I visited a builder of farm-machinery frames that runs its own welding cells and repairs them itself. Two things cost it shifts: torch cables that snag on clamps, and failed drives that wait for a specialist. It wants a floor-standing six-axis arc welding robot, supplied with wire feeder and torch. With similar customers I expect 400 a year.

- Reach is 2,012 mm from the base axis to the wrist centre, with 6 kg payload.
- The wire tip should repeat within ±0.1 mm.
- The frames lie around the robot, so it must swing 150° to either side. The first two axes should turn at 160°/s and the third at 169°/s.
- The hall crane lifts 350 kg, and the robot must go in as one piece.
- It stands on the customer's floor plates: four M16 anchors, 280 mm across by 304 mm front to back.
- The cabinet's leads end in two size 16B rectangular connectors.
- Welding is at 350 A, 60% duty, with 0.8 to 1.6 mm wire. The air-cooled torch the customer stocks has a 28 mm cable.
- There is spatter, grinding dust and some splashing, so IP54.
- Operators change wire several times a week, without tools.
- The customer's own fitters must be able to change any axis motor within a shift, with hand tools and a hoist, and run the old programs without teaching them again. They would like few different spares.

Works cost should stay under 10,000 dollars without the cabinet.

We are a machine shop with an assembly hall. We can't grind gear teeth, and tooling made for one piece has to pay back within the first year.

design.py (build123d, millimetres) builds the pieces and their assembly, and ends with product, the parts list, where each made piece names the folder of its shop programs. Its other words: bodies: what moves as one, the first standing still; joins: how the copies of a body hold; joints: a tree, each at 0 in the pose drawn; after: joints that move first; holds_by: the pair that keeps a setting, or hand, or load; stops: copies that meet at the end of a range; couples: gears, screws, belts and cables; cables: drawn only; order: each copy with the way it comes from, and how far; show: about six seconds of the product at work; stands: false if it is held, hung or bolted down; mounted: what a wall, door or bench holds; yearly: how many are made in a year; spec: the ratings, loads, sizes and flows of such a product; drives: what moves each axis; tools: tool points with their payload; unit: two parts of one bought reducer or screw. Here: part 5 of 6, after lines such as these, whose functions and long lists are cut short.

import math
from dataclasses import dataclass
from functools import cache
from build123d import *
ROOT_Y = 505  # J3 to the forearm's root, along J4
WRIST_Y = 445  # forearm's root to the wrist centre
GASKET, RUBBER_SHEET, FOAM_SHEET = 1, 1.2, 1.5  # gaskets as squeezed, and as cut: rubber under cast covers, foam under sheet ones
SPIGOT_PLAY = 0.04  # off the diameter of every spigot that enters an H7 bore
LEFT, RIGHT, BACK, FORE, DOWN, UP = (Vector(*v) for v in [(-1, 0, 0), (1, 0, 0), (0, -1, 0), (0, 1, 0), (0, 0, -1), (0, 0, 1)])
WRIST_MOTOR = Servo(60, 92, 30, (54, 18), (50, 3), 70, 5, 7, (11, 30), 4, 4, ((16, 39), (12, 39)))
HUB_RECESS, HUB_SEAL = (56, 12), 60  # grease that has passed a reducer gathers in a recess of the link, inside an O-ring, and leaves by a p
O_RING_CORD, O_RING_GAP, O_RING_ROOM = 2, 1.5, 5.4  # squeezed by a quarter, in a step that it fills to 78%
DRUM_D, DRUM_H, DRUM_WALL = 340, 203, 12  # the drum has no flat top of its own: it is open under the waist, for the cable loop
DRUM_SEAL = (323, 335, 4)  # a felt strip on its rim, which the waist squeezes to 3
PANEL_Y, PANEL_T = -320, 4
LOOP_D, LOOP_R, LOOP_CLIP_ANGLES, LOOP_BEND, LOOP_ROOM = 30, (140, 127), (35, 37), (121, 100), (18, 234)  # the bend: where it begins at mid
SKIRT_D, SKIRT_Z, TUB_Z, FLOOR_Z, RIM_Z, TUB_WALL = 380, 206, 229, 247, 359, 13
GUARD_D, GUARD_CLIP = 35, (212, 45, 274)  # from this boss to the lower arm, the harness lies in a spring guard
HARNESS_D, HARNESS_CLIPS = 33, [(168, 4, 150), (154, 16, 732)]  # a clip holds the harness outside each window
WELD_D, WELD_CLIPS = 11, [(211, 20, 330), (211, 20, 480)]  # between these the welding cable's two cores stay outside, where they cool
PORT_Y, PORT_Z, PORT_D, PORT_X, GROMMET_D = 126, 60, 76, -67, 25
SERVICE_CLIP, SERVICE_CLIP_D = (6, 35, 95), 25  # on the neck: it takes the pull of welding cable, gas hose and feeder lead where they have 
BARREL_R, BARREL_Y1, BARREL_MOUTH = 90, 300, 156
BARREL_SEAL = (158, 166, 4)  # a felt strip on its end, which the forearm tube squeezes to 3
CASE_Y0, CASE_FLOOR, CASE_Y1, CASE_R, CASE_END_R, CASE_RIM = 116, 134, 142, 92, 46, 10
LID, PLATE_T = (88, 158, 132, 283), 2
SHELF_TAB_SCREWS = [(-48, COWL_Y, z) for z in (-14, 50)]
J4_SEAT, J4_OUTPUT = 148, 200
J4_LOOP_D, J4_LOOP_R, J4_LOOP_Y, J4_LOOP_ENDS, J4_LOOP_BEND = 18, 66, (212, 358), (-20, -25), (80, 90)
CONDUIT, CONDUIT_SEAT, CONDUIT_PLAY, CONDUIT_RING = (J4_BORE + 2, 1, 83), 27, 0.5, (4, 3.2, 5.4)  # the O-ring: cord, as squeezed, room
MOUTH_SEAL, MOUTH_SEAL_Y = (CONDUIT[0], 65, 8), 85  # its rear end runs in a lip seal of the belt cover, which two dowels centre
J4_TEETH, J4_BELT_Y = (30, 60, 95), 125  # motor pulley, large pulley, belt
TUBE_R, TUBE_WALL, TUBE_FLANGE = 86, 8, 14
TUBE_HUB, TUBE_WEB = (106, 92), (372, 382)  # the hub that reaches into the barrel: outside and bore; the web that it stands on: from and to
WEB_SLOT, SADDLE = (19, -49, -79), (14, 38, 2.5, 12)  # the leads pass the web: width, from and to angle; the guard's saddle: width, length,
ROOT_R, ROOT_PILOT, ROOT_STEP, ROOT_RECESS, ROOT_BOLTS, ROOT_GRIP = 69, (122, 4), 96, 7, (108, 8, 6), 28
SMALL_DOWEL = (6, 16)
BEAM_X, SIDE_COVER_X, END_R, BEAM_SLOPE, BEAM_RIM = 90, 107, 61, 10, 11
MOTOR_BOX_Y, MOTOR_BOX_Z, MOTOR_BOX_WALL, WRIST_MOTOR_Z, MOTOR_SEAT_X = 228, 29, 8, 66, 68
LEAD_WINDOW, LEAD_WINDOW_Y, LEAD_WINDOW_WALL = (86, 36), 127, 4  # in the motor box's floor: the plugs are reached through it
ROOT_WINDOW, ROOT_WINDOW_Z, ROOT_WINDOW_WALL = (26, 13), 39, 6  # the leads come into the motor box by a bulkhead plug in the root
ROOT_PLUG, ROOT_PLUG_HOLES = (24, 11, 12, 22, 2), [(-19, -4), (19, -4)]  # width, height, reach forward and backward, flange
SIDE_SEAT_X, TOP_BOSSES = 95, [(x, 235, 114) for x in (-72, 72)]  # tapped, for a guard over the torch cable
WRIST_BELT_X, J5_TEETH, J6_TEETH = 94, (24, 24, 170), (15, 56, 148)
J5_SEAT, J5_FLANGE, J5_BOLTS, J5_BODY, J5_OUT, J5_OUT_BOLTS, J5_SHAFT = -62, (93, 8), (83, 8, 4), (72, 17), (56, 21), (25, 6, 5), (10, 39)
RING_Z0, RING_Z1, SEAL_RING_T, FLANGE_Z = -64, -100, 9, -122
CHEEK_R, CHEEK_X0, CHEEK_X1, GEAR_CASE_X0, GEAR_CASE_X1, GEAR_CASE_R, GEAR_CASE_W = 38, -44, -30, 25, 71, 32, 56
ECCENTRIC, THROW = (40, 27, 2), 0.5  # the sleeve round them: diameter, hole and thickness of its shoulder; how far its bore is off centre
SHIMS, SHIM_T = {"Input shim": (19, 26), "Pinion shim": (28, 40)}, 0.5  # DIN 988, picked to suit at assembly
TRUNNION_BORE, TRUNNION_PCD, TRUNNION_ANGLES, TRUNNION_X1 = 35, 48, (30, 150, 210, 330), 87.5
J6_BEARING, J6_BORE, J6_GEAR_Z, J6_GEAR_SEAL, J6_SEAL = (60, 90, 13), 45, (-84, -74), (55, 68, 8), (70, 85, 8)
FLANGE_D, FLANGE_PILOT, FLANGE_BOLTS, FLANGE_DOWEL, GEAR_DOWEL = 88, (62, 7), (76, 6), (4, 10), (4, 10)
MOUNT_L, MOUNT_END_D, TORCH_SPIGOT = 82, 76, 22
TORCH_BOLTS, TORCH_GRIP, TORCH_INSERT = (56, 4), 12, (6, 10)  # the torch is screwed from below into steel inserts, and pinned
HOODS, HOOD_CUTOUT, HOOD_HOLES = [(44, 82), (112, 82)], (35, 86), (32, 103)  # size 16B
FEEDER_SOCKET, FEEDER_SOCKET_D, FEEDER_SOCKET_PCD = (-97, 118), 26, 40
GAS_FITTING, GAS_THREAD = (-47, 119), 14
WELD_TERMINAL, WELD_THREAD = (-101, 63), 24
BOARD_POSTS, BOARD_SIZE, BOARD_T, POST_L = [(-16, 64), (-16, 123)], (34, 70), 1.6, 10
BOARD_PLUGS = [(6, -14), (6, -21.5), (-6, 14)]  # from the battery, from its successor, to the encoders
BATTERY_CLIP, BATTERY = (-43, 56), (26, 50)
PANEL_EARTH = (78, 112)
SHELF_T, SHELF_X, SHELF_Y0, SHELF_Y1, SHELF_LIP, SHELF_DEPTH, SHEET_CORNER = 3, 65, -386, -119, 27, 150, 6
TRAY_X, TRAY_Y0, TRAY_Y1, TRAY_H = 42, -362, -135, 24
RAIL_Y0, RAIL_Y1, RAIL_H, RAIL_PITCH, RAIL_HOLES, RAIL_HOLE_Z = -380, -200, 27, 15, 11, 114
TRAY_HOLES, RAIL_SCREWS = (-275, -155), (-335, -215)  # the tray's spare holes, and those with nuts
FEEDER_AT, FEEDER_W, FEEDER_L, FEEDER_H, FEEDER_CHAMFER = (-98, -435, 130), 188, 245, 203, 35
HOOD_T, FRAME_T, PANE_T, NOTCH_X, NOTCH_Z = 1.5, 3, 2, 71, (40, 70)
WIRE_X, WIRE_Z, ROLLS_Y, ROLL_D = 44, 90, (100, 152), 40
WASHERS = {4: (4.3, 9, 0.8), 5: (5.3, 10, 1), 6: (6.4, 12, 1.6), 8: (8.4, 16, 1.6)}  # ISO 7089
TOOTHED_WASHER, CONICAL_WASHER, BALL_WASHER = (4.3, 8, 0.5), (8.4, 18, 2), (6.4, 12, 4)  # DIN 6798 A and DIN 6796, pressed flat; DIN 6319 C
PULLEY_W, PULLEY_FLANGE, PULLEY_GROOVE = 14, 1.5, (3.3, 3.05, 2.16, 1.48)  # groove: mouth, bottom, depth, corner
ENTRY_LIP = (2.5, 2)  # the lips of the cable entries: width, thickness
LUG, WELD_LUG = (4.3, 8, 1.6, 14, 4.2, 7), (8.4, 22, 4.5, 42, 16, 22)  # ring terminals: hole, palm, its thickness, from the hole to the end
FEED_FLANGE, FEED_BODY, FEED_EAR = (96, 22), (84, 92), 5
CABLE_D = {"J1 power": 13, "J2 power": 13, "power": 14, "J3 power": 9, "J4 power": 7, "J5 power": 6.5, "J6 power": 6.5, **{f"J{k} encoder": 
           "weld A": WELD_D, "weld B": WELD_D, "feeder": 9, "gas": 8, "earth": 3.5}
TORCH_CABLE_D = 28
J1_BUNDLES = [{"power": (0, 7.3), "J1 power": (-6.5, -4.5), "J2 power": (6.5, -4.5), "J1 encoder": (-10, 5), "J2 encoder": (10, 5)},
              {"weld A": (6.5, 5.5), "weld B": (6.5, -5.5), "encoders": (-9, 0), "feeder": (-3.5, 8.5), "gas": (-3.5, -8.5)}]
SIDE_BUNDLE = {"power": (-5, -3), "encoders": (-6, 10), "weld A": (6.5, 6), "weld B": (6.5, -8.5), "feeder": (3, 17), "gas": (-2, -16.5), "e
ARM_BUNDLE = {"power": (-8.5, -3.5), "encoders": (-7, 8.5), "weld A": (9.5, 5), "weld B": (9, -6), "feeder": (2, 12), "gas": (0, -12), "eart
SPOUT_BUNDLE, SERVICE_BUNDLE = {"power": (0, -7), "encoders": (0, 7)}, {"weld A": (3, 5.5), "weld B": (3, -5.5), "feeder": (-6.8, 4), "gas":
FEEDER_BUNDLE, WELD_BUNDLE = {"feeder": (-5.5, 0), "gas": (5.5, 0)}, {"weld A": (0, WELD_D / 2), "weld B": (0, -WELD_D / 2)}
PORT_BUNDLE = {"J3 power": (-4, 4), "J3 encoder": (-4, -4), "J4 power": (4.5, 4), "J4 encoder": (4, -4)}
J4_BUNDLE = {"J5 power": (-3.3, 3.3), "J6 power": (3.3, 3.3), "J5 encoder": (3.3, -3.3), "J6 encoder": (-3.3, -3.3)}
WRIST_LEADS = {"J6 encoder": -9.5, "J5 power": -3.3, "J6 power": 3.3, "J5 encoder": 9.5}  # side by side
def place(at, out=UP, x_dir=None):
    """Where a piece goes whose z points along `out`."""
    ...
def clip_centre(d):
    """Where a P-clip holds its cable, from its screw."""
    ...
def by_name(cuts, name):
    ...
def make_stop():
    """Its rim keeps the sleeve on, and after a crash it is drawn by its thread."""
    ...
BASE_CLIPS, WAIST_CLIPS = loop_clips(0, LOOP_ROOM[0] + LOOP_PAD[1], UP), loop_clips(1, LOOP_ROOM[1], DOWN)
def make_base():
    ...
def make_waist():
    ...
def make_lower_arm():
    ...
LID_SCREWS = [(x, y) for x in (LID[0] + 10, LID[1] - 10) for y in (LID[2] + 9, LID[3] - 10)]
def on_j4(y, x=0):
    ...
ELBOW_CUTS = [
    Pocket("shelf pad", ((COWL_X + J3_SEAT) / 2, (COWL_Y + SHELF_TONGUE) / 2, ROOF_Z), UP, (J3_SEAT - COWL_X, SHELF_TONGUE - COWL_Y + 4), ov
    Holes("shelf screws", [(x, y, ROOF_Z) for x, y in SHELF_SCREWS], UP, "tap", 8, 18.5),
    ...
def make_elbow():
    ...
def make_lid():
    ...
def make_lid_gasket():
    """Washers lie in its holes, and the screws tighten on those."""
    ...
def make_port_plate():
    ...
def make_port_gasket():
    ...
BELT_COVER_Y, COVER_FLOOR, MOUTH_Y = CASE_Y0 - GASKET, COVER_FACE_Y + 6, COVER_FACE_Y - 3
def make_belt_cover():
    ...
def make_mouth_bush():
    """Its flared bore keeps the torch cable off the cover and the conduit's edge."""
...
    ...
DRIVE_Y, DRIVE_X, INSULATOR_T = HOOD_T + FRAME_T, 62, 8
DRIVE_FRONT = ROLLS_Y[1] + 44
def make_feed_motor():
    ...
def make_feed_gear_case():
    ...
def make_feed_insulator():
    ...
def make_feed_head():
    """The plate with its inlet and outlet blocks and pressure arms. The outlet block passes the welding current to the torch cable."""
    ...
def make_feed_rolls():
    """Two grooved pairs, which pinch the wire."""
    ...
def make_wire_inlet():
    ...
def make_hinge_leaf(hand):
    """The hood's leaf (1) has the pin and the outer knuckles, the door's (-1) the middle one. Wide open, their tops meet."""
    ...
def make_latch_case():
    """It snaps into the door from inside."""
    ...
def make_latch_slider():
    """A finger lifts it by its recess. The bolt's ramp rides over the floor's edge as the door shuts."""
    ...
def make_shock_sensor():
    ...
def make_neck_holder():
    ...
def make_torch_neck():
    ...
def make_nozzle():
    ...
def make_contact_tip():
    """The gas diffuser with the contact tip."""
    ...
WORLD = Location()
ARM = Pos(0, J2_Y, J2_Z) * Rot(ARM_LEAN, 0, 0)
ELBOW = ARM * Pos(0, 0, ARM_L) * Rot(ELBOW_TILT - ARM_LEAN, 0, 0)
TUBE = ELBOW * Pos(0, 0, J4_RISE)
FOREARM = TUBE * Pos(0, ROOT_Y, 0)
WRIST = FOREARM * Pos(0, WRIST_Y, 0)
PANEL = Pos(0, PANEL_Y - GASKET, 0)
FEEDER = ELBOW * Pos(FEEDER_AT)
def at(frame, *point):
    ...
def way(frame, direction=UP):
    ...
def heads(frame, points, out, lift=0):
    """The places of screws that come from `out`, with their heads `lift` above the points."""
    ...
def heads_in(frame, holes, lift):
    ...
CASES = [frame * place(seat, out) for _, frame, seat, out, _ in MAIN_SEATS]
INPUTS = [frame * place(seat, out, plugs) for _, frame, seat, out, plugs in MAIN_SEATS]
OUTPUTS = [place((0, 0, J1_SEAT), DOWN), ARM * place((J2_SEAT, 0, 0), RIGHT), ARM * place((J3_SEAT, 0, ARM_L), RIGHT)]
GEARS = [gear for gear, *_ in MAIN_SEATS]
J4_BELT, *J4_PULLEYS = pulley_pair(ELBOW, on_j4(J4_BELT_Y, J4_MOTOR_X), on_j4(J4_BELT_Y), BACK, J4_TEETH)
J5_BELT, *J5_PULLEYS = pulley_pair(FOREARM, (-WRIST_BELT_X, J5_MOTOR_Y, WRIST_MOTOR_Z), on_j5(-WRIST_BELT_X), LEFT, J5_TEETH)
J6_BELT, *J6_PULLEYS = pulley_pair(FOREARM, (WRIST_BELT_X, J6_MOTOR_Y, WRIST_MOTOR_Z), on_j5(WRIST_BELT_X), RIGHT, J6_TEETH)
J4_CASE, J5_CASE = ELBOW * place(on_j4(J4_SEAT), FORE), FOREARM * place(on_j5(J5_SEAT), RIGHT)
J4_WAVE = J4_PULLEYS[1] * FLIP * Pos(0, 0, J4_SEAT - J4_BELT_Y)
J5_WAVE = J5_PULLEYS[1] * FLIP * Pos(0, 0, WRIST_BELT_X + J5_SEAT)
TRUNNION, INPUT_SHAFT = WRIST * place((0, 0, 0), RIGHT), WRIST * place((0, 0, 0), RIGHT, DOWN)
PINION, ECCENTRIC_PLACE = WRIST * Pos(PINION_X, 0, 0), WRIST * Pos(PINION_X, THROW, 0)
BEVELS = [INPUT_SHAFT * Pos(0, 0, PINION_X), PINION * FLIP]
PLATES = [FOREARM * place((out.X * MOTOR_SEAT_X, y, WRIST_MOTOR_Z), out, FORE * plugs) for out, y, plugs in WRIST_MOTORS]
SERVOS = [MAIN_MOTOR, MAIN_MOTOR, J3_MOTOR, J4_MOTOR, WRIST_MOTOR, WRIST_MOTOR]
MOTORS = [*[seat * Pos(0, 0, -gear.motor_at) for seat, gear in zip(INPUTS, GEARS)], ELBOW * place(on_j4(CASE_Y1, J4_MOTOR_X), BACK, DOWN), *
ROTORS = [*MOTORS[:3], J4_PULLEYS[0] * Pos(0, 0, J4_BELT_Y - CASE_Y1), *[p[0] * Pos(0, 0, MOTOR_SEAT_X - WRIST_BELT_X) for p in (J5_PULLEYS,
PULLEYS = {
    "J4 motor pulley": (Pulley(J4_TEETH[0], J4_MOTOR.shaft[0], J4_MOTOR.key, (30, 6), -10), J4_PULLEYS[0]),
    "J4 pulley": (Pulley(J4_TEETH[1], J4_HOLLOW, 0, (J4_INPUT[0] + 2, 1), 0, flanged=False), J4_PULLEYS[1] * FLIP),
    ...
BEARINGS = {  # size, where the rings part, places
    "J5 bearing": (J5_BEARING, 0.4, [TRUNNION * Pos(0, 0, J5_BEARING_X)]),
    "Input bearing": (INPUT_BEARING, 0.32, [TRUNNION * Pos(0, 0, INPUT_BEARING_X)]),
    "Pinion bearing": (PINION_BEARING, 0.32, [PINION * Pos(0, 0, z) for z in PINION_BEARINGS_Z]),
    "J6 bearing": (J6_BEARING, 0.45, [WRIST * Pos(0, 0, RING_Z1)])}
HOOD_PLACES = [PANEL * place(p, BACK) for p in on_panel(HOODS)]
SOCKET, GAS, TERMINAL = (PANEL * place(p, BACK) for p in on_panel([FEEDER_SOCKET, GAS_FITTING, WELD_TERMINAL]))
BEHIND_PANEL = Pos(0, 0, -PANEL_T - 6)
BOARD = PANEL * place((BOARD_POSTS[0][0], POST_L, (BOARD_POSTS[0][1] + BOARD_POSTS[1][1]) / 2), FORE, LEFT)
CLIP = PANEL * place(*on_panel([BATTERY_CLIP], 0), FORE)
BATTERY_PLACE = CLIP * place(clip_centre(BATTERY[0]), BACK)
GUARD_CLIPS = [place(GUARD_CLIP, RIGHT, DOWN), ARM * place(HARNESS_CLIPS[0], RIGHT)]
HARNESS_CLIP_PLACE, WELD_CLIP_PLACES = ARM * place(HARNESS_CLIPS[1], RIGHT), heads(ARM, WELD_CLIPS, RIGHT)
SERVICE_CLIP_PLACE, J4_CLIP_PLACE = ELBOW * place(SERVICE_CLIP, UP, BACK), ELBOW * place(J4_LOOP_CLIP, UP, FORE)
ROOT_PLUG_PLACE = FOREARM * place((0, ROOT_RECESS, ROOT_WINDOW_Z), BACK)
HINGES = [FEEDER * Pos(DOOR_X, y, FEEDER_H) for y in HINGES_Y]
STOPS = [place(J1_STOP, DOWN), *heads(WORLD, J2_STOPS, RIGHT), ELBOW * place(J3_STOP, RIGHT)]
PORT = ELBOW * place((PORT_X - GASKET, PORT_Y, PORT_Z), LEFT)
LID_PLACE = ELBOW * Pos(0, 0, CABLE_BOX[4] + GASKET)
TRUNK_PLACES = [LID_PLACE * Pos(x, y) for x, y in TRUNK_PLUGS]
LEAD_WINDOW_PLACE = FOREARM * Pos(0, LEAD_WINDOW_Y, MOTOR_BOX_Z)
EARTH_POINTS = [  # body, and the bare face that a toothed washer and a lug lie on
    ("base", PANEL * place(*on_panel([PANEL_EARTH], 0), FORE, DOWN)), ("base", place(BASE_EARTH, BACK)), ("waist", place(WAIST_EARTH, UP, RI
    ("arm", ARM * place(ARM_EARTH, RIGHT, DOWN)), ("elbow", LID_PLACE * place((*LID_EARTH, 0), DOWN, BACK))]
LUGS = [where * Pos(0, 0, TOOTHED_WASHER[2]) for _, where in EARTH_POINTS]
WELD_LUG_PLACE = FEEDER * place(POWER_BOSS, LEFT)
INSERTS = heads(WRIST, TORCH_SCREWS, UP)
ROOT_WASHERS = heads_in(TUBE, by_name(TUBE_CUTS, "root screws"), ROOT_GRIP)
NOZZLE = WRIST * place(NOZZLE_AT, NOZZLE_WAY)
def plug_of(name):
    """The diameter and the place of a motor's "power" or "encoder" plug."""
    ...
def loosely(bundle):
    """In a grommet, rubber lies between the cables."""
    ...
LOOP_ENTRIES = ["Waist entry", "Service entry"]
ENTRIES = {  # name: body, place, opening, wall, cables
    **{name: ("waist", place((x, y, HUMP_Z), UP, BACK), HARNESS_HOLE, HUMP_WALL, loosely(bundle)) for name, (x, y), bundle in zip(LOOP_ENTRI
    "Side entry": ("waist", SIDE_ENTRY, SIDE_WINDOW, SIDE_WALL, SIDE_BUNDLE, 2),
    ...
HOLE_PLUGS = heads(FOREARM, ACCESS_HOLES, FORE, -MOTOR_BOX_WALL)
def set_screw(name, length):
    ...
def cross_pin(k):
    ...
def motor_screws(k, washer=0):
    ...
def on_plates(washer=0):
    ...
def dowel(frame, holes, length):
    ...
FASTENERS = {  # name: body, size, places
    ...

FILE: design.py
    "Lid washer": ("elbow", "ISO7089 M5", heads(LID_PLACE, LID_SCREWS, UP, -GASKET)),
    "Lid screw": ("elbow", "ISO7380 M5x10", heads(LID_PLACE, LID_SCREWS, UP, PLATE_T)),
    "Trunk plug screw": ("elbow", "ISO7380 M3x8", [p for plug in TRUNK_PLACES for p in heads_in(plug, TRUNK_PLUG_TAPS[0], PLATE_T)]),
    "Shelf screw": ("elbow", "ISO7380 M8x16", heads_in(ELBOW, by_name(ELBOW_CUTS, "shelf screws"), SHELF_T)),
    "Shelf tab screw": ("elbow", "ISO7380 M6x12", heads(ELBOW, SHELF_TAB_SCREWS, BACK, SHELF_T)),
    "Shelf nut": ("elbow", "CLINCH M5", heads(ELBOW, TRAY_NUTS, DOWN)),
    "Tray nut": ("elbow", "CLINCH M5", [p for out in (LEFT, RIGHT) for p in heads(ELBOW, [(out.X * (SHELF_T - TRAY_X), y, RAIL_HOLE_Z) for y in RAIL_SCREWS], out)]),
    "Rail nut": ("elbow", "CLINCH M5", heads(ELBOW, FEEDER_NUTS, DOWN)),
    "Tray screw": ("elbow", "ISO7380 M5x10", heads(ELBOW, TRAY_NUTS, UP, 2 * SHELF_T)),
    "Rail screw": ("elbow", "ISO7380 M5x10", [p for out in (LEFT, RIGHT) for p in heads(ELBOW, [(out.X * RAIL_X, y, RAIL_HOLE_Z) for y in RAIL_SCREWS], out)]),
    "Feeder screw": ("elbow", "ISO7380 M5x10", heads(ELBOW, FEEDER_NUTS, UP, SHELF_T + FRAME_T)),
    "Feed motor screw": ("elbow", "ISO4762 M5x16", heads(FEEDER, FEED_MOTOR_SCREWS, BACK, FEED_EAR)),
    "Weld lug screw": ("elbow", "ISO4762 M8x20", [WELD_LUG_PLACE * Pos(0, 0, WELD_LUG[2] + CONICAL_WASHER[2])]),
    "Hinge screw": ("elbow", "ISO7380 M3x6", heads(FEEDER, hinge_screws(1), DOWN, HOOD_T)),
    "Door screw": ("door", "ISO7380 M3x6", heads(FEEDER, hinge_screws(-1), DOWN, HOOD_T)),
    "Hood screw": ("elbow", "ISO7380 M3x5", [p for holes in FRAME_TAPS for p in heads_in(FEEDER, holes, HOOD_T)]),
    "J4 motor set screw": ("J4 rotor", *set_screw("J4 motor pulley", 6)),
    "J4 pulley screw": ("J4 input", "ISO4762 M3x20", heads_in(J4_WAVE, J4_INPUT_HOLES[0], J4_PULLEY_SEAT + PULLEY_W / 2 + PULLEYS["J4 pulley"][0].hub[1])),
    "Saddle screw": ("forearm", "ISO7380 M4x10", heads_in(TUBE, TUBE_JIG[0], SADDLE[2])),
    "Root plug screw": ("forearm", "ISO7380 M3x8", heads(ROOT_PLUG_PLACE, ROOT_PLUG_HOLES, UP, ROOT_PLUG[4])),
    "J4 output washer": ("forearm", "ISO7089 M6", heads_in(J4_CASE, J4_OUTPUT_HOLES[0], TUBE_FLANGE)),
    "J4 output screw": ("forearm", "ISO4762 M6x25", heads_in(J4_CASE, J4_OUTPUT_HOLES[0], TUBE_FLANGE + WASHERS[6][2])),
    "J4 dowel": ("forearm", "ISO2338 6x16", dowel(J4_CASE, J4_OUTPUT_HOLES, SMALL_DOWEL[1])),
    # no tool of the shop reaches these heads' seats, so they lie on spherical washers
    "Root screw": ("forearm", "ISO4762 M6x45", [where * Pos(0, 0, BALL_WASHER[2]) for where in ROOT_WASHERS]),
    "Root dowel": ("forearm", "ISO2338 6x16", dowel(TUBE, TUBE_CUTS, SMALL_DOWEL[1])),
    "J5 reducer screw": ("forearm", "ISO4762 M4x16", heads_in(FOREARM, by_name(FOREARM_CUTS, "J5 reducer screws"), J5_FLANGE[1])),
    "J5 motor screw": ("forearm", "ISO4762 M5x12", motor_screws(4)),
    "J6 motor screw": ("forearm", "ISO4762 M5x12", motor_screws(5)),
    "Plate washer": ("forearm", "ISO7089 M5", on_plates()),
    "Plate screw": ("forearm", "ISO4762 M5x16", on_plates(WASHERS[5][2])),
    "Side cover screw": ("forearm", "ISO4762 M4x12", [p for out in (LEFT, RIGHT) for p in heads(FOREARM, [(out.X * SIDE_SEAT_X, y, z) for y, z in side_screws()], out)]),
    "J5 motor set screw": ("J5 rotor", *set_screw("J5 motor pulley", 6)),
    "J5 set screw": ("J5 input", *set_screw("J5 pulley", 6)),
    "J6 motor set screw": ("J6 rotor", *set_screw("J6 motor pulley", 4)),
    "J6 set screw": ("J6 input", *set_screw("J6 pulley", 25)),
    "Bevel pinion pin": ("J6 input", *cross_pin(0)),
    "Bevel gear pin": ("J6 pinion", *cross_pin(1)),
    "J5 dowel": ("wrist", "ISO2338 6x16", dowel(J5_CASE, J5_OUTPUT_HOLES, SMALL_DOWEL[1])),
    "J5 output screw": ("wrist", "ISO4762 M5x20", heads_in(J5_CASE, J5_OUTPUT_HOLES[0], CHEEK_X1 - J5_OUTPUT)),
    "Trunnion screw": ("wrist", "ISO4762 M4x20", heads_in(TRUNNION, TRUNNION_CUTS[1], -TRUNNION_CUTS[1].depth)),
    "Seal ring screw": ("wrist", "ISO4762 M4x12", heads_in(WRIST, SEAL_RING_CUTS[1], -SEAL_RING_CUTS[1].depth)),
    "Wrist grease plug": ("wrist", "ISO4026 M6x8", [p for holes in (GREASE_IN, GREASE_OUT) for p in heads_in(WRIST, holes, 0)]),
    "Bevel grease plug": ("wrist", "ISO4026 M8x6", heads_in(WRIST, WRIST_JIG[0], 0)),
    "Eccentric screw": ("wrist", "ISO4026 M5x8", heads(ECCENTRIC_PLACE, [(0, ECCENTRIC_FIT / 2, sum(ECCENTRIC_Z) / 2)], FORE, 8)),
    "J6 zero pin": ("wrist", "ISO2338 6x20", heads_in(WRIST, SEAL_RING_CUTS[-1], 1 - SEAL_RING_T)),
    "Gear dowel": ("flange", "ISO2338 4x10", dowel(WRIST, GEAR_CUTS, GEAR_DOWEL[1])),
    "Flange screw": ("flange", "ISO4762 M3x25", heads_in(WRIST, FLANGE_CUTS[0], 0)),
    "Tool washer": ("flange", "ISO7089 M4", heads(WRIST, TOOL_SCREWS, DOWN, MOUNT_GRIP)),
    "Tool screw": ("flange", "ISO4762 M4x20", heads(WRIST, TOOL_SCREWS, DOWN, MOUNT_GRIP + WASHERS[4][2])),
    "Torch dowel": ("flange", "ISO2338 4x10", heads(WRIST, TORCH_DOWEL, DOWN, -FLANGE_DOWEL[1] / 2)),
    "Torch screw": ("flange", "ISO4762 M4x20", heads(WRIST, TORCH_SCREWS, DOWN, TORCH_GRIP)),
    "Tool dowel": ("flange", "ISO2338 4x10", dowel(WRIST, FLANGE_CUTS, FLANGE_DOWEL[1])),
    "Torch set screw": ("flange", "ISO4026 M6x12", heads(WRIST, [(0, (SPIGOT_PLAY - J6_BORE) / 2, MOUNT_SET_SCREW.Z)], BACK, 12))}


def fasteners(name):
    _, size, places = FASTENERS[name]
    return [where * make_fastener(size) for where in places]


def pulley(name):
    return PULLEYS[name][1] * make_pulley(PULLEYS[name][0])


def rings(name, outer):
    size, share, places = BEARINGS[name]
    return [where * make_bearing_ring(size, outer, share) for where in places]


def entry(name):
    _, where, *sizes = ENTRIES[name]
    return where * make_cable_entry(*sizes)


def shim(name):
    hole, outside = SHIMS[name]
    return make_plain_ring(hole, outside - 0.1, SHIM_T)


def o_ring_at(seat, hand):
    return seat * Pos(0, 0, hand * O_RING_GAP / 2)


if __name__ == "__main__":
    motor_plate, side_gasket, hood_end, post, trunk_plug, branch_plug = make_motor_plate(), make_side_gasket(), make_hood_end(), make_post(), make_trunk_plug(), make_branch_plug()
    door_end, hood_leaf, door_leaf = make_door_end(), make_hinge_leaf(1), make_hinge_leaf(-1)
    stop, stop_sleeve, hole_plug, ball_washer = make_stop(), make_stop_sleeve(), make_cable_entry(ACCESS_D, MOTOR_BOX_WALL, {}, 1), make_ball_washer()
    assembly = Compound(children=[
        WORLD * make_base(),  # Base-1
        Pos(0, PANEL_Y, 0) * make_panel_gasket(),  # Panel gasket-1
        PANEL * make_panel(),  # Panel-1
        *[where * make_connector_housing() for where in HOOD_PLACES],  # Connector housing
        *[where * make_connector_hood() for where in HOOD_PLACES],  # Connector hood
        SOCKET * make_feeder_socket(),  # Feeder socket-1
        GAS * make_gas_fitting(),  # Gas fitting-1

        GAS * BEHIND_PANEL * make_thin_nut(GAS_THREAD, 19),  # Gas nut-1
        TERMINAL * make_weld_terminal(),  # Weld terminal-1
        TERMINAL * BEHIND_PANEL * make_thin_nut(WELD_THREAD, 30),  # Terminal nut-1
        *[where * post for where in heads(PANEL, on_panel(BOARD_POSTS, 0), FORE)],  # Board post
        BOARD * make_battery_board(),  # Battery board-1
        CLIP * make_p_clip(BATTERY[0], 9, 4),  # Battery clip-1
        BATTERY_PLACE * make_battery(),  # Battery-1
        *[where * make_plain_ring(*TOOTHED_WASHER) for _, where in EARTH_POINTS],  # Earth washer
        *[where * make_lug(LUG) for where in LUGS],  # Earth lug
        *[where * make_p_clip(LOOP_D) for where in BASE_CLIPS + WAIST_CLIPS],  # Loop clip
        Pos(0, 0, DRUM_H) * make_felt_ring(DRUM_SEAL),  # Drum seal-1
        WORLD * make_waist(),  # Waist-1
        entry("Waist entry"),  # Waist entry-1
        entry("Service entry"),  # Service entry-1
        entry("Side entry"),  # Side entry-1
        *[where * make_p_clip(GUARD_D) for where in GUARD_CLIPS],  # Guard clip
        Pos(0, 0, RIM_Z) * make_tub_cover(),  # Tub cover-1
        *[where * stop for where in STOPS],  # Stop
        *[where * stop_sleeve for where in STOPS],  # Stop sleeve
        ARM * make_lower_arm(),  # Lower arm-1
        HARNESS_CLIP_PLACE * make_p_clip(HARNESS_D),  # Harness clip-1
        *[where * make_p_clip(2 * WELD_D) for where in WELD_CLIP_PLACES],  # Weld clip
        ELBOW * make_elbow(),  # Elbow-1
        entry("Spout entry"),  # Spout entry-1
        SERVICE_CLIP_PLACE * make_p_clip(SERVICE_CLIP_D),  # Service clip-1
        J4_CLIP_PLACE * make_p_clip(J4_LOOP_D),  # J4 loop clip-1
        TUBE * place((0, BARREL_Y1, 0), FORE) * make_felt_ring(BARREL_SEAL),  # Barrel seal-1
        PORT * Pos(0, 0, -GASKET) * make_port_gasket(),  # Port gasket-1
        PORT * make_port_plate(),  # Port plate-1
        entry("Port entry"),  # Port entry-1
        LID_PLACE * Pos(0, 0, -GASKET) * make_lid_gasket(),  # Lid gasket-1
        LID_PLACE * make_lid(),  # Lid-1
        *[where * trunk_plug for where in TRUNK_PLACES],  # Trunk plug
        *[where * Pos(p) * branch_plug for where in TRUNK_PLACES for p in BRANCHES.values()],  # Branch plug
        ELBOW * Pos(0, CASE_Y0, 0) * make_belt_gasket(),  # Belt gasket-1
        ELBOW * make_belt_cover(),  # Belt cover-1
        TUBE * place((0, MOUTH_SEAL_Y, 0), FORE) * make_lip_seal(MOUTH_SEAL),  # Mouth seal-1
        TUBE * place((0, MOUTH_Y, 0), FORE) * make_mouth_bush(),  # Mouth bush-1
        TUBE * make_tube(),  # Tube-1
        TUBE * SADDLE_PLACE * make_saddle(),  # Saddle-1
        TUBE * place((0, J4_OUTPUT + CONDUIT_RING[2] / 2, 0), FORE) * make_o_ring(CONDUIT[0], CONDUIT_RING[0]),  # Conduit O-ring-1
        TUBE * place((0, 0, 0), FORE) * make_conduit(),  # Conduit-1
        FOREARM * make_forearm(),  # Forearm-1
        *[where * hole_plug for where in HOLE_PLUGS],  # Hole plug
        ROOT_PLUG_PLACE * make_root_plug(),  # Root plug-1
        LEAD_WINDOW_PLACE * make_cable_entry(LEAD_WINDOW, LEAD_WINDOW_WALL, {}),  # Window plug-1
        *[where * ball_washer for where in ROOT_WASHERS],  # Root washer
        *[where * motor_plate for where in PLATES],  # Motor plate
        *[FOREARM * Pos(x, 0, 0) * side_gasket for x in (-BEAM_X - RUBBER_SHEET, BEAM_X)],  # Side gasket
        FOREARM * make_left_cover(),  # Left cover-1
        FOREARM * make_right_cover(),  # Right cover-1
        WRIST * make_wrist(),  # Wrist-1
        TRUNNION * make_trunnion(),  # Trunnion-1
        o_ring_at(TRUNNION * Pos(0, 0, GEAR_CASE_X1), -1) * make_o_ring(TRUNNION_BORE),  # Trunnion O-ring-1
        INPUT_SHAFT * make_input_shaft(),  # Input shaft-1
        INPUT_SHAFT * place(KEY_AT, FORE, UP) * make_key(),  # J6 key-1
        BEVELS[0] * make_bevel(0),  # Bevel pinion-1
        BEVELS[1] * make_bevel(1),  # Bevel gear-1
        PINION * make_pinion_shaft(),  # Pinion shaft-1
        PINION * make_spacer(),  # Spacer-1
        ECCENTRIC_PLACE * make_eccentric(),  # Eccentric-1
        ECCENTRIC_PLACE * Pos(0, 0, ECCENTRIC_Z[0] - SHIM_T) * shim("Pinion shim"),  # Pinion shim-1
        TRUNNION * Pos(0, 0, BEARING_END) * shim("Input shim"),  # Input shim-1
        ECCENTRIC_PLACE * Pos(0, 0, GEAR_CASE_TOP) * make_end_cap(ECCENTRIC[0], 7),  # Top cap-1
        WRIST * place((GEAR_CASE_X0, 0, 0), LEFT) * make_end_cap(TRUNNION_BORE, 4),  # Side cap-1
        WRIST * make_hollow_gear(),  # Hollow gear-1
        WRIST * make_liner(),  # Liner-1
        WRIST * place((0, 0, GEAR_ROOM_Z + J6_GEAR_SEAL[2]), DOWN) * make_lip_seal(J6_GEAR_SEAL),  # Gear seal-1
        o_ring_at(WRIST * Pos(0, 0, RING_Z1), 1) * make_o_ring(J6_BEARING[1]),  # J6 O-ring-1
        WRIST * make_seal_ring(),  # Seal ring-1
        WRIST * Pos(0, 0, SEAL_RING_Z) * make_lip_seal(J6_SEAL),  # Flange seal-1
        WRIST * make_flange(),  # Flange-1
        # torch
        WRIST * make_torch_mount(),  # Torch mount-1
        *[where * make_plain_ring(4, *TORCH_INSERT) for where in INSERTS],  # Torch insert
        WRIST * make_shock_sensor(),  # Shock sensor-1
        WRIST * make_neck_holder(),  # Neck holder-1
        WRIST * make_torch_neck(),  # Torch neck-1
        NOZZLE * make_contact_tip(),  # Contact tip-1
        NOZZLE * make_nozzle(),  # Nozzle-1
        # wire feeder
        ELBOW * make_shelf(),  # Shelf-1
        ELBOW * make_tray(),  # Tray-1
        ELBOW * make_rail(),  # Rail-1
        FEEDER * make_feeder_frame(),  # Feeder frame-1
        entry("Feeder entry"),  # Feeder entry-1
        entry("Weld entry"),  # Weld entry-1
        FEEDER * make_feeder_hood(),  # Feeder hood-1
        *[FEEDER * Pos(0, y, 0) * hood_end for y in (0, FEEDER_L - HOOD_T)],  # Hood end
        FEEDER * make_hood_pane(),  # Hood pane-1
        FEEDER * make_feeder_door(),  # Feeder door-1
        *[FEEDER * Pos(0, y, 0) * door_end for y in (0, FEEDER_L - HOOD_T)],  # Door end
        *[where * hood_leaf for where in HINGES],  # Hood leaf
        *[where * door_leaf for where in HINGES],  # Door leaf
        FEEDER * make_latch_case(),  # Latch case-1
        FEEDER * make_latch_slider(),  # Latch slider-1
        FEEDER * make_feed_motor(),  # Feed motor-1
        FEEDER * make_feed_gear_case(),  # Feed gear case-1
        FEEDER * make_feed_insulator(),  # Feed insulator-1
        FEEDER * make_feed_head(),  # Feed head-1
        FEEDER * make_feed_rolls(),  # Feed rolls-1
        WELD_LUG_PLACE * make_lug(WELD_LUG),  # Weld lug-1
        WELD_LUG_PLACE * Pos(0, 0, WELD_LUG[2]) * make_plain_ring(*CONICAL_WASHER),  # Weld lug washer-1
        FEEDER * place((WIRE_X, DRIVE_Y + 22, WIRE_Z), BACK) * make_wire_inlet(),  # Wire inlet-1
        # motors
        MOTORS[0] * make_servo_housing(SERVOS[0]),  # J1 motor-1
        MOTORS[0] * make_servo_stator(SERVOS[0]),  # J1 stator-1
        ROTORS[0] * make_servo_rotor(SERVOS[0]),  # J1 rotor-1
        MOTORS[0] * make_servo_brake(SERVOS[0]),  # J1 brake-1
        MOTORS[0] * make_servo_encoder(SERVOS[0]),  # J1 encoder-1
        MOTORS[1] * make_servo_housing(SERVOS[1]),  # J2 motor-1
        MOTORS[1] * make_servo_stator(SERVOS[1]),  # J2 stator-1
        ROTORS[1] * make_servo_rotor(SERVOS[1]),  # J2 rotor-1
        MOTORS[1] * make_servo_brake(SERVOS[1]),  # J2 brake-1
        MOTORS[1] * make_servo_encoder(SERVOS[1]),  # J2 encoder-1
        MOTORS[2] * make_servo_housing(SERVOS[2]),  # J3 motor-1
        MOTORS[2] * make_servo_stator(SERVOS[2]),  # J3 stator-1
        ROTORS[2] * make_servo_rotor(SERVOS[2]),  # J3 rotor-1
        MOTORS[2] * make_servo_brake(SERVOS[2]),  # J3 brake-1
        MOTORS[2] * make_servo_encoder(SERVOS[2]),  # J3 encoder-1
        MOTORS[3] * make_servo_housing(SERVOS[3]),  # J4 motor-1
        MOTORS[3] * make_servo_stator(SERVOS[3]),  # J4 stator-1
        ROTORS[3] * make_servo_rotor(SERVOS[3]),  # J4 rotor-1
        MOTORS[3] * make_servo_brake(SERVOS[3]),  # J4 brake-1
        MOTORS[3] * make_servo_encoder(SERVOS[3]),  # J4 encoder-1
        MOTORS[4] * make_servo_housing(SERVOS[4]),  # J5 motor-1
        MOTORS[4] * make_servo_stator(SERVOS[4]),  # J5 stator-1
        ROTORS[4] * make_servo_rotor(SERVOS[4]),  # J5 rotor-1
        MOTORS[4] * make_servo_brake(SERVOS[4]),  # J5 brake-1
        MOTORS[4] * make_servo_encoder(SERVOS[4]),  # J5 encoder-1
        MOTORS[5] * make_servo_housing(SERVOS[5]),  # J6 motor-1
        MOTORS[5] * make_servo_stator(SERVOS[5]),  # J6 stator-1
        ROTORS[5] * make_servo_rotor(SERVOS[5]),  # J6 rotor-1
        MOTORS[5] * make_servo_brake(SERVOS[5]),  # J6 brake-1
        MOTORS[5] * make_servo_encoder(SERVOS[5]),  # J6 encoder-1
        # reducers
        CASES[0] * make_cycloid_case(GEARS[0]),  # J1 reducer case-1
        OUTPUTS[0] * make_cycloid_output(GEARS[0]),  # J1 reducer output-1
        INPUTS[0] * make_cycloid_input(GEARS[0]),  # J1 input gear-1
        o_ring_at(CASES[0], -1) * make_o_ring(GEARS[0].body[0]),  # J1 reducer O-ring-1
        o_ring_at(MOTORS[0], 1) * make_o_ring(SERVOS[0].spigot[0]),  # J1 motor O-ring-1
        o_ring_at(OUTPUTS[0] * Pos(0, 0, GEARS[0].output[1]), 1) * make_o_ring(HUB_SEAL),  # J1 output O-ring-1
        CASES[1] * make_cycloid_case(GEARS[1]),  # J2 reducer case-1
        OUTPUTS[1] * make_cycloid_output(GEARS[1]),  # J2 reducer output-1
        INPUTS[1] * make_cycloid_input(GEARS[1]),  # J2 input gear-1
        o_ring_at(CASES[1], -1) * make_o_ring(GEARS[1].body[0]),  # J2 reducer O-ring-1
        o_ring_at(MOTORS[1], 1) * make_o_ring(SERVOS[1].spigot[0]),  # J2 motor O-ring-1
        o_ring_at(OUTPUTS[1] * Pos(0, 0, GEARS[1].output[1]), 1) * make_o_ring(HUB_SEAL),  # J2 output O-ring-1
        CASES[2] * make_cycloid_case(GEARS[2]),  # J3 reducer case-1
        OUTPUTS[2] * make_cycloid_output(GEARS[2]),  # J3 reducer output-1
        INPUTS[2] * make_cycloid_input(GEARS[2]),  # J3 input gear-1
        o_ring_at(CASES[2], -1) * make_o_ring(GEARS[2].body[0]),  # J3 reducer O-ring-1
        o_ring_at(MOTORS[2], 1) * make_o_ring(SERVOS[2].spigot[0]),  # J3 motor O-ring-1
        o_ring_at(OUTPUTS[2] * Pos(0, 0, GEARS[2].output[1]), 1) * make_o_ring(HUB_SEAL),  # J3 output O-ring-1
        J4_CASE * make_j4_circular_spline(),  # J4 circular spline-1
        J4_CASE * make_j4_flexspline(),  # J4 flexspline-1
        J4_WAVE * make_j4_wave_generator(),  # J4 wave generator-1
        J5_CASE * make_j5_circular_spline(),  # J5 circular spline-1
        J5_CASE * make_j5_flexspline(),  # J5 flexspline-1
        J5_WAVE * make_j5_wave_generator(),  # J5 wave generator-1
        # belts and bearings
        J4_BELT * make_belt(J4_TEETH),  # J4 belt-1
        J5_BELT * make_belt(J5_TEETH),  # J5 belt-1
        J6_BELT * make_belt(J6_TEETH),  # J6 belt-1
        pulley("J4 motor pulley"),  # J4 motor pulley-1
        pulley("J4 pulley"),  # J4 pulley-1
        pulley("J5 motor pulley"),  # J5 motor pulley-1
        pulley("J5 pulley"),  # J5 pulley-1
        pulley("J6 motor pulley"),  # J6 motor pulley-1
        pulley("J6 pulley"),  # J6 pulley-1
        *rings("J5 bearing", outer=True),  # J5 bearing outer ring
        *rings("J5 bearing", outer=False),  # J5 bearing inner ring
        *rings("Input bearing", outer=True),  # Input bearing outer ring
        *rings("Input bearing", outer=False),  # Input bearing inner ring
        *rings("Pinion bearing", outer=True),  # Pinion bearing outer ring
        *rings("Pinion bearing", outer=False),  # Pinion bearing inner ring
        *rings("J6 bearing", outer=True),  # J6 bearing outer ring
        *rings("J6 bearing", outer=False),  # J6 bearing inner ring
        # screws, nuts, washers and pins
        *fasteners("Panel washer"),  # Panel washer
        *fasteners("Panel screw"),  # Panel screw
        *fasteners("Connector screw"),  # Connector screw
        *fasteners("Socket screw"),  # Socket screw
        *fasteners("Board screw"),  # Board screw
        *fasteners("Battery clip screw"),  # Battery clip screw
        *fasteners("Panel earth screw"),  # Panel earth screw
        *fasteners("Base earth screw"),  # Base earth screw
        *fasteners("Waist earth screw"),  # Waist earth screw
        *fasteners("Arm earth screw"),  # Arm earth screw
        *fasteners("Lid earth screw"),  # Lid earth screw
        *fasteners("Base plug"),  # Base plug
        *fasteners("Base grease plug"),  # Base grease plug
        *fasteners("Loop clip screw"),  # Loop clip screw
        *fasteners("Waist clip screw"),  # Waist clip screw
        *fasteners("Elbow clip screw"),  # Elbow clip screw
        *fasteners("J1 output screw"),  # J1 output screw
        *fasteners("J1 dowel"),  # J1 dowel
        *fasteners("J1 reducer screw"),  # J1 reducer screw
        *fasteners("J1 motor screw"),  # J1 motor screw
        *fasteners("J2 reducer screw"),  # J2 reducer screw
        *fasteners("J2 motor screw"),  # J2 motor screw
        *fasteners("Waist grease plug"),  # Waist grease plug
        *fasteners("J1 gear screw"),  # J1 gear screw
        *fasteners("J2 gear screw"),  # J2 gear screw
        *fasteners("J3 gear screw"),  # J3 gear screw
        *fasteners("Tub cover screw"),  # Tub cover screw
        *fasteners("J2 output screw"),  # J2 output screw
        *fasteners("J2 dowel"),  # J2 dowel
        *fasteners("J3 output screw"),  # J3 output screw
        *fasteners("J3 dowel"),  # J3 dowel
        *fasteners("Harness clip screw"),  # Harness clip screw
        *fasteners("Arm grease plug"),  # Arm grease plug
        *fasteners("J3 reducer screw"),  # J3 reducer screw
        *fasteners("J3 motor screw"),  # J3 motor screw
        *fasteners("Elbow grease plug"),  # Elbow grease plug
        *fasteners("J4 reducer screw"),  # J4 reducer screw
        *fasteners("J4 motor washer"),  # J4 motor washer
        *fasteners("J4 motor screw"),  # J4 motor screw
        *fasteners("Belt cover screw"),  # Belt cover screw
        *fasteners("Cover dowel"),  # Cover dowel
        *fasteners("Port screw"),  # Port screw
        *fasteners("Lid washer"),  # Lid washer
        *fasteners("Lid screw"),  # Lid screw
        *fasteners("Trunk plug screw"),  # Trunk plug screw
        *fasteners("Shelf screw"),  # Shelf screw
        *fasteners("Shelf tab screw"),  # Shelf tab screw
        *fasteners("Shelf nut"),  # Shelf nut
        *fasteners("Tray nut"),  # Tray nut
        *fasteners("Rail nut"),  # Rail nut
        *fasteners("Tray screw"),  # Tray screw
        *fasteners("Rail screw"),  # Rail screw
        *fasteners("Feeder screw"),  # Feeder screw
        *fasteners("Feed motor screw"),  # Feed motor screw
        *fasteners("Weld lug screw"),  # Weld lug screw
        *fasteners("Hinge screw"),  # Hinge screw
        *fasteners("Door screw"),  # Door screw
        *fasteners("Hood screw"),  # Hood screw
        *fasteners("J4 motor set screw"),  # J4 motor set screw
        *fasteners("J4 pulley screw"),  # J4 pulley screw
        *fasteners("Saddle screw"),  # Saddle screw
        *fasteners("Root plug screw"),  # Root plug screw
        *fasteners("J4 output washer"),  # J4 output washer
        *fasteners("J4 output screw"),  # J4 output screw
        *fasteners("J4 dowel"),  # J4 dowel
        *fasteners("Root screw"),  # Root screw
        *fasteners("Root dowel"),  # Root dowel
        *fasteners("J5 reducer screw"),  # J5 reducer screw
        *fasteners("J5 motor screw"),  # J5 motor screw
        *fasteners("J6 motor screw"),  # J6 motor screw
        *fasteners("Plate washer"),  # Plate washer
        *fasteners("Plate screw"),  # Plate screw
        *fasteners("Side cover screw"),  # Side cover screw
        *fasteners("J5 motor set screw"),  # J5 motor set screw
        *fasteners("J5 set screw"),  # J5 set screw
        *fasteners("J6 motor set screw"),  # J6 motor set screw
        *fasteners("J6 set screw"),  # J6 set screw
        *fasteners("Bevel pinion pin"),  # Bevel pinion pin
        *fasteners("Bevel gear pin"),  # Bevel gear pin
        *fasteners("J5 dowel"),  # J5 dowel
        *fasteners("J5 output screw"),  # J5 output screw
        *fasteners("Trunnion screw"),  # Trunnion screw
        *fasteners("Seal ring screw"),  # Seal ring screw
        *fasteners("Wrist grease plug"),  # Wrist grease plug
        *fasteners("Bevel grease plug"),  # Bevel grease plug
        *fasteners("Eccentric screw"),  # Eccentric screw
        *fasteners("J6 zero pin"),  # J6 zero pin
        *fasteners("Gear dowel"),  # Gear dowel
        *fasteners("Flange screw"),  # Flange screw
        *fasteners("Tool washer"),  # Tool washer
        *fasteners("Tool screw"),  # Tool screw
        *fasteners("Tool dowel"),  # Tool dowel
        *fasteners("Torch dowel"),  # Torch dowel
        *fasteners("Torch screw"),  # Torch screw
        *fasteners("Torch set screw"),  # Torch set screw
    ])


# ---------------------------------------------------------------- cables
# A station is (body, point, heading) in that body's own coordinates; a bundle's station also has the side that its cables' x is counted to.

FRAMES = {"base": WORLD, "waist": WORLD, "arm": ARM, "elbow": ELBOW, "forearm": FOREARM, "flange": WRIST}


def cable(d, *stations, finish="black rubber"):
    return {"d": d, "finish": finish, "through": [[body, at(FRAMES[body], p), way(FRAMES[body], Vector(heading).normalized())] for body, p, heading in stations]}


def along(stations, spot):
    """One cable's stations in a bundle."""
    out = []
    for body, p, heading, beside in stations:
        normal = Vector(heading).cross(Vector(beside)).normalized()
        out.append((body, Vector(p) + normal.cross(Vector(heading).normalized()) * spot[0] + normal * spot[1], heading))
    return out


def round_axis(end, axis, rest, angle, r, height, turn, rise=0, spread=0):
    """A bundle's station on a cylinder; `end` is a body and the axis's point in it, and the angle counts from `rest`."""
    outward = rest.rotate(Axis((0, 0, 0), axis), angle)
    return end[0], Vector(end[1]) + outward * r + axis * height, axis.cross(outward) * turn + axis * rise + outward * spread, outward


def rolling_loop(ends, axis, rest, hand, radii, heights, starts, bend):
    """Along the fixed leg, through a half ellipse, and back along the turning leg. As the joint turns, the bend rolls on half as far, so each leg is longer than a quarter of the range."""
    (begin, reach), span, flare, mean, stations = bend, (heights[1] - heights[0]) / 2, (radii[1] - radii[0]) / 2, sum(radii) / 2, []
    for t in (0, 45, 90, 135, 180):
        sin, cos = math.sin(math.radians(t)), math.cos(math.radians(t))
        r, angle = mean - flare * cos, begin + math.degrees(reach * sin / mean)
        stations.append(round_axis(ends[t > 90], axis, rest, hand * angle, r, heights[0] + span * (1 - cos), hand * reach * cos * r / mean, span * sin, flare * sin))
    legs = [round_axis(ends[k], axis, rest, hand * (starts[k] + begin) / 2, radii[k], heights[k], hand * (1 - 2 * k)) for k in (0, 1)]
    return [legs[0], *stations, legs[1]]


def local(body, frame, point, heading):
    """A station on a piece."""
    inside = FRAMES[body].inverse() * frame
    return body, at(inside, point), way(inside, Vector(heading))


def through(entry_name, name, sense=1):
    """A cable's stations on both sides of an entry."""
    body, where, _, wall, bundle, *_ = ENTRIES[entry_name]
    return [local(body, where, (*bundle[name], z), UP * sense) for z in (-ENTRY_LIP[1], wall + ENTRY_LIP[1])[::sense]]


def in_clip(body, where, d, heading=FORE, beside=UP, half=7):
    """A bundle's stations on both sides of a clip."""
    return [(*local(body, where, clip_centre(d) + heading * v, heading), local(body, where, (0, 0, 0), beside)[2]) for v in (-half, half)]


def plug(name, body, heading):
    """The end of a cable at a motor's plug, which takes it from the side."""
    d, where = plug_of(name)
    return body, Vector(local(body, where, (0, 0, 0), UP)[1]) - heading * d / 2, heading


def from_panel(x, z, depth=8):
    return "base", (x, PANEL_Y - GASKET + depth, z), FORE


# Round J1 the power lines take the left loop, and the others the right: from a clip on the drum's floor, up, and back to a clip under the waist.
# The spring guards carry the upper legs, and take the wear
POWER_X, SIGNAL_X = (x for x, _ in HOODS)
LOOP_Z = (LOOP_ROOM[0] + LOOP_D / 2 + 0.5, LOOP_ROOM[1] - LOOP_D / 2 - 0.5)
J1_LOOPS = [[*in_clip("base", BASE_CLIPS[k], LOOP_D, BACK * hand, LEFT),
             *rolling_loop([("base", (0, 0, 0)), ("waist", (0, 0, 0))], UP, BACK, hand, LOOP_R, LOOP_Z, LOOP_CLIP_ANGLES, LOOP_BEND),
             *in_clip("waist", WAIST_CLIPS[k], LOOP_D, FORE * hand, RIGHT)] for k, hand in enumerate((-1, 1))]
# In the connector box both bundles, the encoder trunk and the base's earth wire lie in slack bows, so that the panel is drawn back with its leads on
TO_LOOPS = [
    [("base", (81, -216, 91), (0.65, 0.75, 0.2), (-0.4, 0.1, 0.9)), ("base", (7, -133, 85), (-0.75, -0.55, -0.35), (0.2, -0.7, 0.7))],
    [("base", (-97, -198, 114), (0, 0.9, 0.4), (1, 0.1, -0.2)), ("base", (-63, -122, 106), (0.7, 0.45, -0.55), (0.6, -0.8, 0.1)), ("base", (-3, -118, 56), (0.8, -0.4, -0.45), (0.1, -0.6, 0.8))]]
ENCODERS_BOW = [("base", (43, -253, 49), (-1, 0, -0.15)), ("base", (-83, -217, 49), (-0.65, 0.7, 0.3))]
EARTH_BOW = [("base", (58, -244, 34), RIGHT), ("base", (82, -266, 38), (0, -1, 0.3)), ("base", (52, -291, 56), LEFT)]

STARTS = {
    "power": from_panel(POWER_X, 98), "J1 power": from_panel(POWER_X + 7, 76), "J2 power": from_panel(POWER_X - 7, 76),
    "J1 encoder": from_panel(SIGNAL_X, 94), "J2 encoder": from_panel(SIGNAL_X, 104), "encoders": from_panel(SIGNAL_X, 70),
    **{name: from_panel(WELD_TERMINAL[0], WELD_TERMINAL[1] - u, 22) for name, (_, u) in WELD_BUNDLE.items()}, "feeder": from_panel(*FEEDER_SOCKET, 12), "gas": from_panel(*GAS_FITTING, 20)}
# The harness leaves the tub by the side box, and has a slack bow at J2, in a guard from clip to clip, and one at J3
IN_TUB = [("waist", (112, -122, 330), (1, 0.3, -0.2), BACK), ("waist", (176, -86, 313), (0.8, 0.56, -0.2), BACK)]
SHOULDER_WAY = [
    *in_clip("waist", GUARD_CLIPS[0], GUARD_D), ("waist", (226, 182, 372), (-0.08, 0.52, 0.85), RIGHT), ("arm", (203, -6, 0), (-0.15, 0.05, 1), RIGHT), *in_clip("arm", GUARD_CLIPS[1], GUARD_D)]
INSIDE_ARM = [("arm", (161, -26, 290), (-0.1, 0, 1), RIGHT), ("arm", (155, -28, 450), UP, RIGHT), ("arm", (150, -14, 600), (0.03, 0.08, 1), RIGHT)]
OUTSIDE_ARM = [*[station for where in WELD_CLIP_PLACES for station in in_clip("arm", where, 2 * WELD_D)], ("arm", (207, -2, 600), (-0.2, -0.05, 1), RIGHT)]
TRUNK_BOW = [("elbow", (166, -6, -2), (0, 0.5, 0.85), RIGHT)]
SERVICE_WAY = [("elbow", (196, -8, 24), (0, 0.35, 0.95), RIGHT), ("elbow", (98, 74, 120), (-1, -0.05, 0), UP), *in_clip("elbow", SERVICE_CLIP_PLACE, SERVICE_CLIP_D, BACK),
               ("elbow", (-54, -16, 134), (-0.1, -0.95, 0.3), UP)]
# From the cable box through the duct, down the neck and out of the port to the J3 and J4 motors
PORT_WAY = [("elbow", (84, 174, 190), (-0.75, 0, -0.66), FORE), ("elbow", (31, 175, 140), (-0.85, 0, -0.55), FORE), ("elbow", (-2, 161, 104), (-0.3, -0.6, -0.7), FORE),
            ("elbow", (-44, PORT_Y, PORT_Z), LEFT, FORE)]
# From the cable box round the tube's hub, and back to the saddle on its web
J4_ENDS = [("elbow", on_j4(0)), ("forearm", (0, -ROOT_Y, 0))]
TO_J4_LOOP = [("elbow", (141, 208, 194), (0, 0.25, -1), RIGHT)]
J4_LOOP = [*in_clip("elbow", J4_CLIP_PLACE, J4_LOOP_D, FORE, DOWN), round_axis(J4_ENDS[0], FORE, DOWN, J4_LOOP_ENDS[0], J4_LOOP_R, J4_LOOP_Y[0], 1),
           *rolling_loop(J4_ENDS, FORE, DOWN, 1, (J4_LOOP_R, J4_LOOP_R), J4_LOOP_Y, J4_LOOP_ENDS, J4_LOOP_BEND),
           *[round_axis(J4_ENDS[1], FORE, DOWN, J4_LOOP_ENDS[1] + past, J4_LOOP_R, J4_LOOP_Y[1], -1) for past in (0, -10)]]
TO_ROOT = [round_axis(J4_ENDS[1], FORE, DOWN, angle, r, y, turn, 1) for angle, r, y, turn in ((sum(WEB_SLOT[1:]) / 2, J4_LOOP_R, sum(TUBE_WEB) / 2, -0.6), (-122, 50, 428, -1.3))]


def round_j1(name):
    k = name in J1_BUNDLES[1]
    alone, bundled = (ENCODERS_BOW, TO_LOOPS[k][-1:]) if name == "encoders" else ([], TO_LOOPS[k])
    return [STARTS[name], *alone, *along(bundled + J1_LOOPS[k], J1_BUNDLES[k][name]), *through(LOOP_ENTRIES[k], name)]


def up_the_arm(name):
    spot = ARM_BUNDLE[name]
    middle = along(OUTSIDE_ARM, WELD_BUNDLE[name]) if name in WELD_BUNDLE else along(INSIDE_ARM, spot)
    before = [("waist", (40, -114, 336), (1, 0.1, 0))] * (name in J1_BUNDLES[0])
    return [*round_j1(name), *before, *along(IN_TUB, SIDE_BUNDLE[name]), *through("Side entry", name), *along(SHOULDER_WAY, spot), *middle, *along(in_clip("arm", HARNESS_CLIP_PLACE, HARNESS_D), spot)]


def in_tub(name, heading, *stations):
    return cable(CABLE_D[name], *round_j1(name), *[("waist", *station) for station in stations], plug(name, "waist", heading))


def trunk(name, k, inside, heading):
    end = local("elbow", TRUNK_PLACES[k], (0, 0, -TRUNK_PLUG[2]), UP)
    return cable(CABLE_D[name], *up_the_arm(name), *along(TRUNK_BOW, SPOUT_BUNDLE[name]), *through("Spout entry", name), ("elbow", inside, heading), end)


def on_lug(body, where, size, sense):
    return local(body, where, (size[3], 0, size[4] / 2), RIGHT * sense)


def to_feeder(name):
    """The welding cable's two cores are crimped in one lug, and their grommet keeps it from turning."""
    if name in WELD_BUNDLE:
        entry_name, end = "Weld entry", local("elbow", WELD_LUG_PLACE, (WELD_LUG[3], -loosely(WELD_BUNDLE)[name][1], WELD_LUG[4] / 2), LEFT)
    else:
        entry_name, end = "Feeder entry", local("elbow", ENTRIES["Feeder entry"][1], (*FEEDER_BUNDLE[name], FEEDER_L - HOOD_T - ROLLS_Y[1] - 30), UP)
    return cable(CABLE_D[name], *up_the_arm(name), *along(SERVICE_WAY, SERVICE_BUNDLE[name]), *through(entry_name, name), end)


def on_earth(k, sense=-1):
    return on_lug(EARTH_POINTS[k][0], LUGS[k], LUG, sense)


def on_branch_plug(name):
    return local("elbow", TRUNK_PLACES[name.endswith("encoder")], BRANCHES[name[:2]] + DOWN * BRANCH_PLUG[2], DOWN)


def to_port(name, outside, heading, last):
    return cable(CABLE_D[name], on_branch_plug(name), *along(PORT_WAY, PORT_BUNDLE[name]), *through("Port entry", name), ("elbow", outside, heading), plug(name, "elbow", last))


def on_root_plug(name, reach):
    return "forearm", (WRIST_LEADS[name], ROOT_RECESS + reach, ROOT_WINDOW_Z), FORE


def through_j4(name):
    """A plug at each end: the loop is renewed as one, and passes neither the belt nor the reducer."""
    return cable(CABLE_D[name], on_branch_plug(name), *along(TO_J4_LOOP + J4_LOOP + TO_ROOT, J4_BUNDLE[name]), on_root_plug(name, -ROOT_PLUG[3]))


def to_wrist(name):
    """From the root plug over the J5 motor to its own plug."""
    v, (x, y, _) = WRIST_LEADS[name], plug(name, "forearm", DOWN)[1]
    bend, over, behind = 3 * CABLE_D[name], WRIST_MOTOR_Z + WRIST_MOTOR.frame / 2 + 9, J5_MOTOR_Y - WRIST_MOTOR.frame / 2 - 9
    return cable(
        CABLE_D[name], on_root_plug(name, ROOT_PLUG[2]), ("forearm", (v, behind - bend, ROOT_WINDOW_Z), FORE),
        *[("forearm", (v, behind, z), UP) for z in (ROOT_WINDOW_Z + bend, over - bend)], ("forearm", (v, behind + bend, over), FORE),
        ("forearm", (x, y - bend, over), FORE), ("forearm", (x, y, over - bend), DOWN), plug(name, "forearm", DOWN))


# Rails, all from the cabinet, whose two-channel stop circuit cuts the drives, the brakes' supply and the arc:
#   motor power, 3 x 220 V from one fused drive each; rated and peak: J1 and J2 13 and 39 A on 4 mm2, J3 5.5 and 16.5 A on 1.5 mm2, J4 2.8 and 8.4 A on 0.75 mm2,
#     J5 and J6 1.6 and 4.8 A on 0.5 mm2. J1 to J3 have the power connector's 40 A poles, the others and the brakes its 10 A poles; the branch plugs have 20 A poles, the root plug 5 A poles
#   earth: 4 mm2 from the power connector to the panel and the base, and from the waist to the lower arm; from the trunk plug to the lid;
#     and a core of each power cable to its motor, which earths the link that it is screwed to
#   brakes, 24 V 4 A from the drives' brake outputs: two cores in each power cable
#   encoders, 5 V 1.2 A and one serial pair to each drive; signal connector. 3.6 V from the battery board keeps them counting
#   feed motor, gas valve and shock sensor (a contact in the stop circuit), 24 V 5 A from the power source; feeder socket, feeder lead and torch cable
#   welding current, 350 A at 60% duty, two cores of 35 mm2, which bear bending better than one of 70: terminal, lug on the feed head, torch cable, tip; it returns through the work.
#     The feed insulator and the torch mount keep it off the robot
# The hose that brings the wire to the feeder comes with the user's reel, and is left out
EARTH = "#9db32a plastic"
CABLES = [
    in_tub("J1 power", UP, ((-78, -112, 328), (-0.85, 0.45, -0.1)), ((-121, -48, 300), (-0.15, 1, -0.1))),
    in_tub("J1 encoder", BACK, ((-46, -102, 312), (-0.8, 0.6, 0)), ((-98, -10, 280), (0, 1, 0.1)), ((-102, 42, 370), UP)),
    in_tub("J2 power", UP, ((-80, -136, 332), (-0.9, 0.4, 0)), ((-152, 0, 310), (0, 1, 0)), ((-140, 78, 400), UP)),
    in_tub("J2 encoder", UP, ((-56, -162, 318), (-1, 0.1, 0)), ((-140, -96, 302), (-0.55, 0.85, 0)), ((-168, 0, 297), (0, 1, 0.15)), ((-178, 92, 400), (-0.2, 0, 1))),
    trunk("power", 0, (142, 168, 172), (-0.4, 0.3, 0.85)), trunk("encoders", 1, (128, 190, 182), (-0.5, 0.5, 0.7)),
    *[to_feeder(name) for name in SERVICE_BUNDLE],
    to_port("J3 power", (-106, 96, 54), (-0.25, -0.95, -0.2), DOWN), to_port("J3 encoder", (-140, 100, 52), (-0.7, -0.6, -0.3), DOWN),
    to_port("J4 power", (-112, 146, 95), (-0.3, 0.3, 0.9), FORE), to_port("J4 encoder", (-118, 180, 110), (-0.1, 0.7, 0.7), FORE),
    *[lead(name) for lead in (through_j4, to_wrist) for name in WRIST_LEADS],
    *[cable(d, *along(stations, (0, 0)), finish="steel") for d, stations in ((LOOP_D, J1_LOOPS[0]), (LOOP_D, J1_LOOPS[1]), (GUARD_D, SHOULDER_WAY), (J4_LOOP_D, J4_LOOP))],
    # the torch cable bows up between the beams, so that it is long enough for the straight wrist
    cable(TORCH_CABLE_D, local("elbow", FEEDER, (WIRE_X, DRIVE_FRONT, WIRE_Z), FORE), local("elbow", FEEDER, (WIRE_X, FEEDER_L + 10, WIRE_Z), FORE), ("elbow", on_j4(50), FORE),
          ("elbow", on_j4(150), FORE), ("forearm", (0, 20, 0), FORE), ("forearm", (0, 200, 0), FORE), ("forearm", (0, WRIST_Y - 98, 58), FORE),
          ("flange", (0, 0, -40), DOWN), ("flange", (0, 0, MOUNT_Z + TORCH_SPIGOT), DOWN)),
    cable(3, local("base", BATTERY_PLACE, (0, 0, BATTERY[1] / 2), UP), ("base", (-45, -288, 92), RIGHT), local("base", BOARD, (*BOARD_PLUGS[0], BOARD_T), DOWN)),
    cable(4, local("base", BOARD, (*BOARD_PLUGS[-1], BOARD_T), UP), ("base", (50, -275, 128), RIGHT), ("base", from_panel(SIGNAL_X, 114)[1], BACK)),
    *[cable(CABLE_D["earth"], *stations, finish=EARTH) for stations in (
        (from_panel(POWER_X + 10, 48), ("base", (68, -296, 54), (0.7, 0, 0.7)), ("base", (PANEL_EARTH[0], -314, 78), (0, -0.4, 0.9)), on_earth(0)),
        (from_panel(POWER_X - 8, 46), *EARTH_BOW, on_earth(1)),
        (on_earth(2, 1), ("waist", (200, -58, 266), RIGHT), *through("Side entry", "earth"), *along(SHOULDER_WAY, ARM_BUNDLE["earth"]), on_earth(3)),
        (local("elbow", TRUNK_PLACES[0], (TRUNK_PLUG[0] / 2, -TRUNK_PLUG[1] / 2 + 10, -12), (1, 1, 0)), on_earth(4)))]]


# ---------------------------------------------------------------- the product

BLUE, GREY, BLACK = "#1a55d0 paint", "#b4b2ae paint", "#151615 paint"
A356, SHEET, RUBBER, ACETAL, ANODISED = "aluminium A356", "steel DC01", "rubber NBR", "acetal (POM)", "black anodised aluminium"
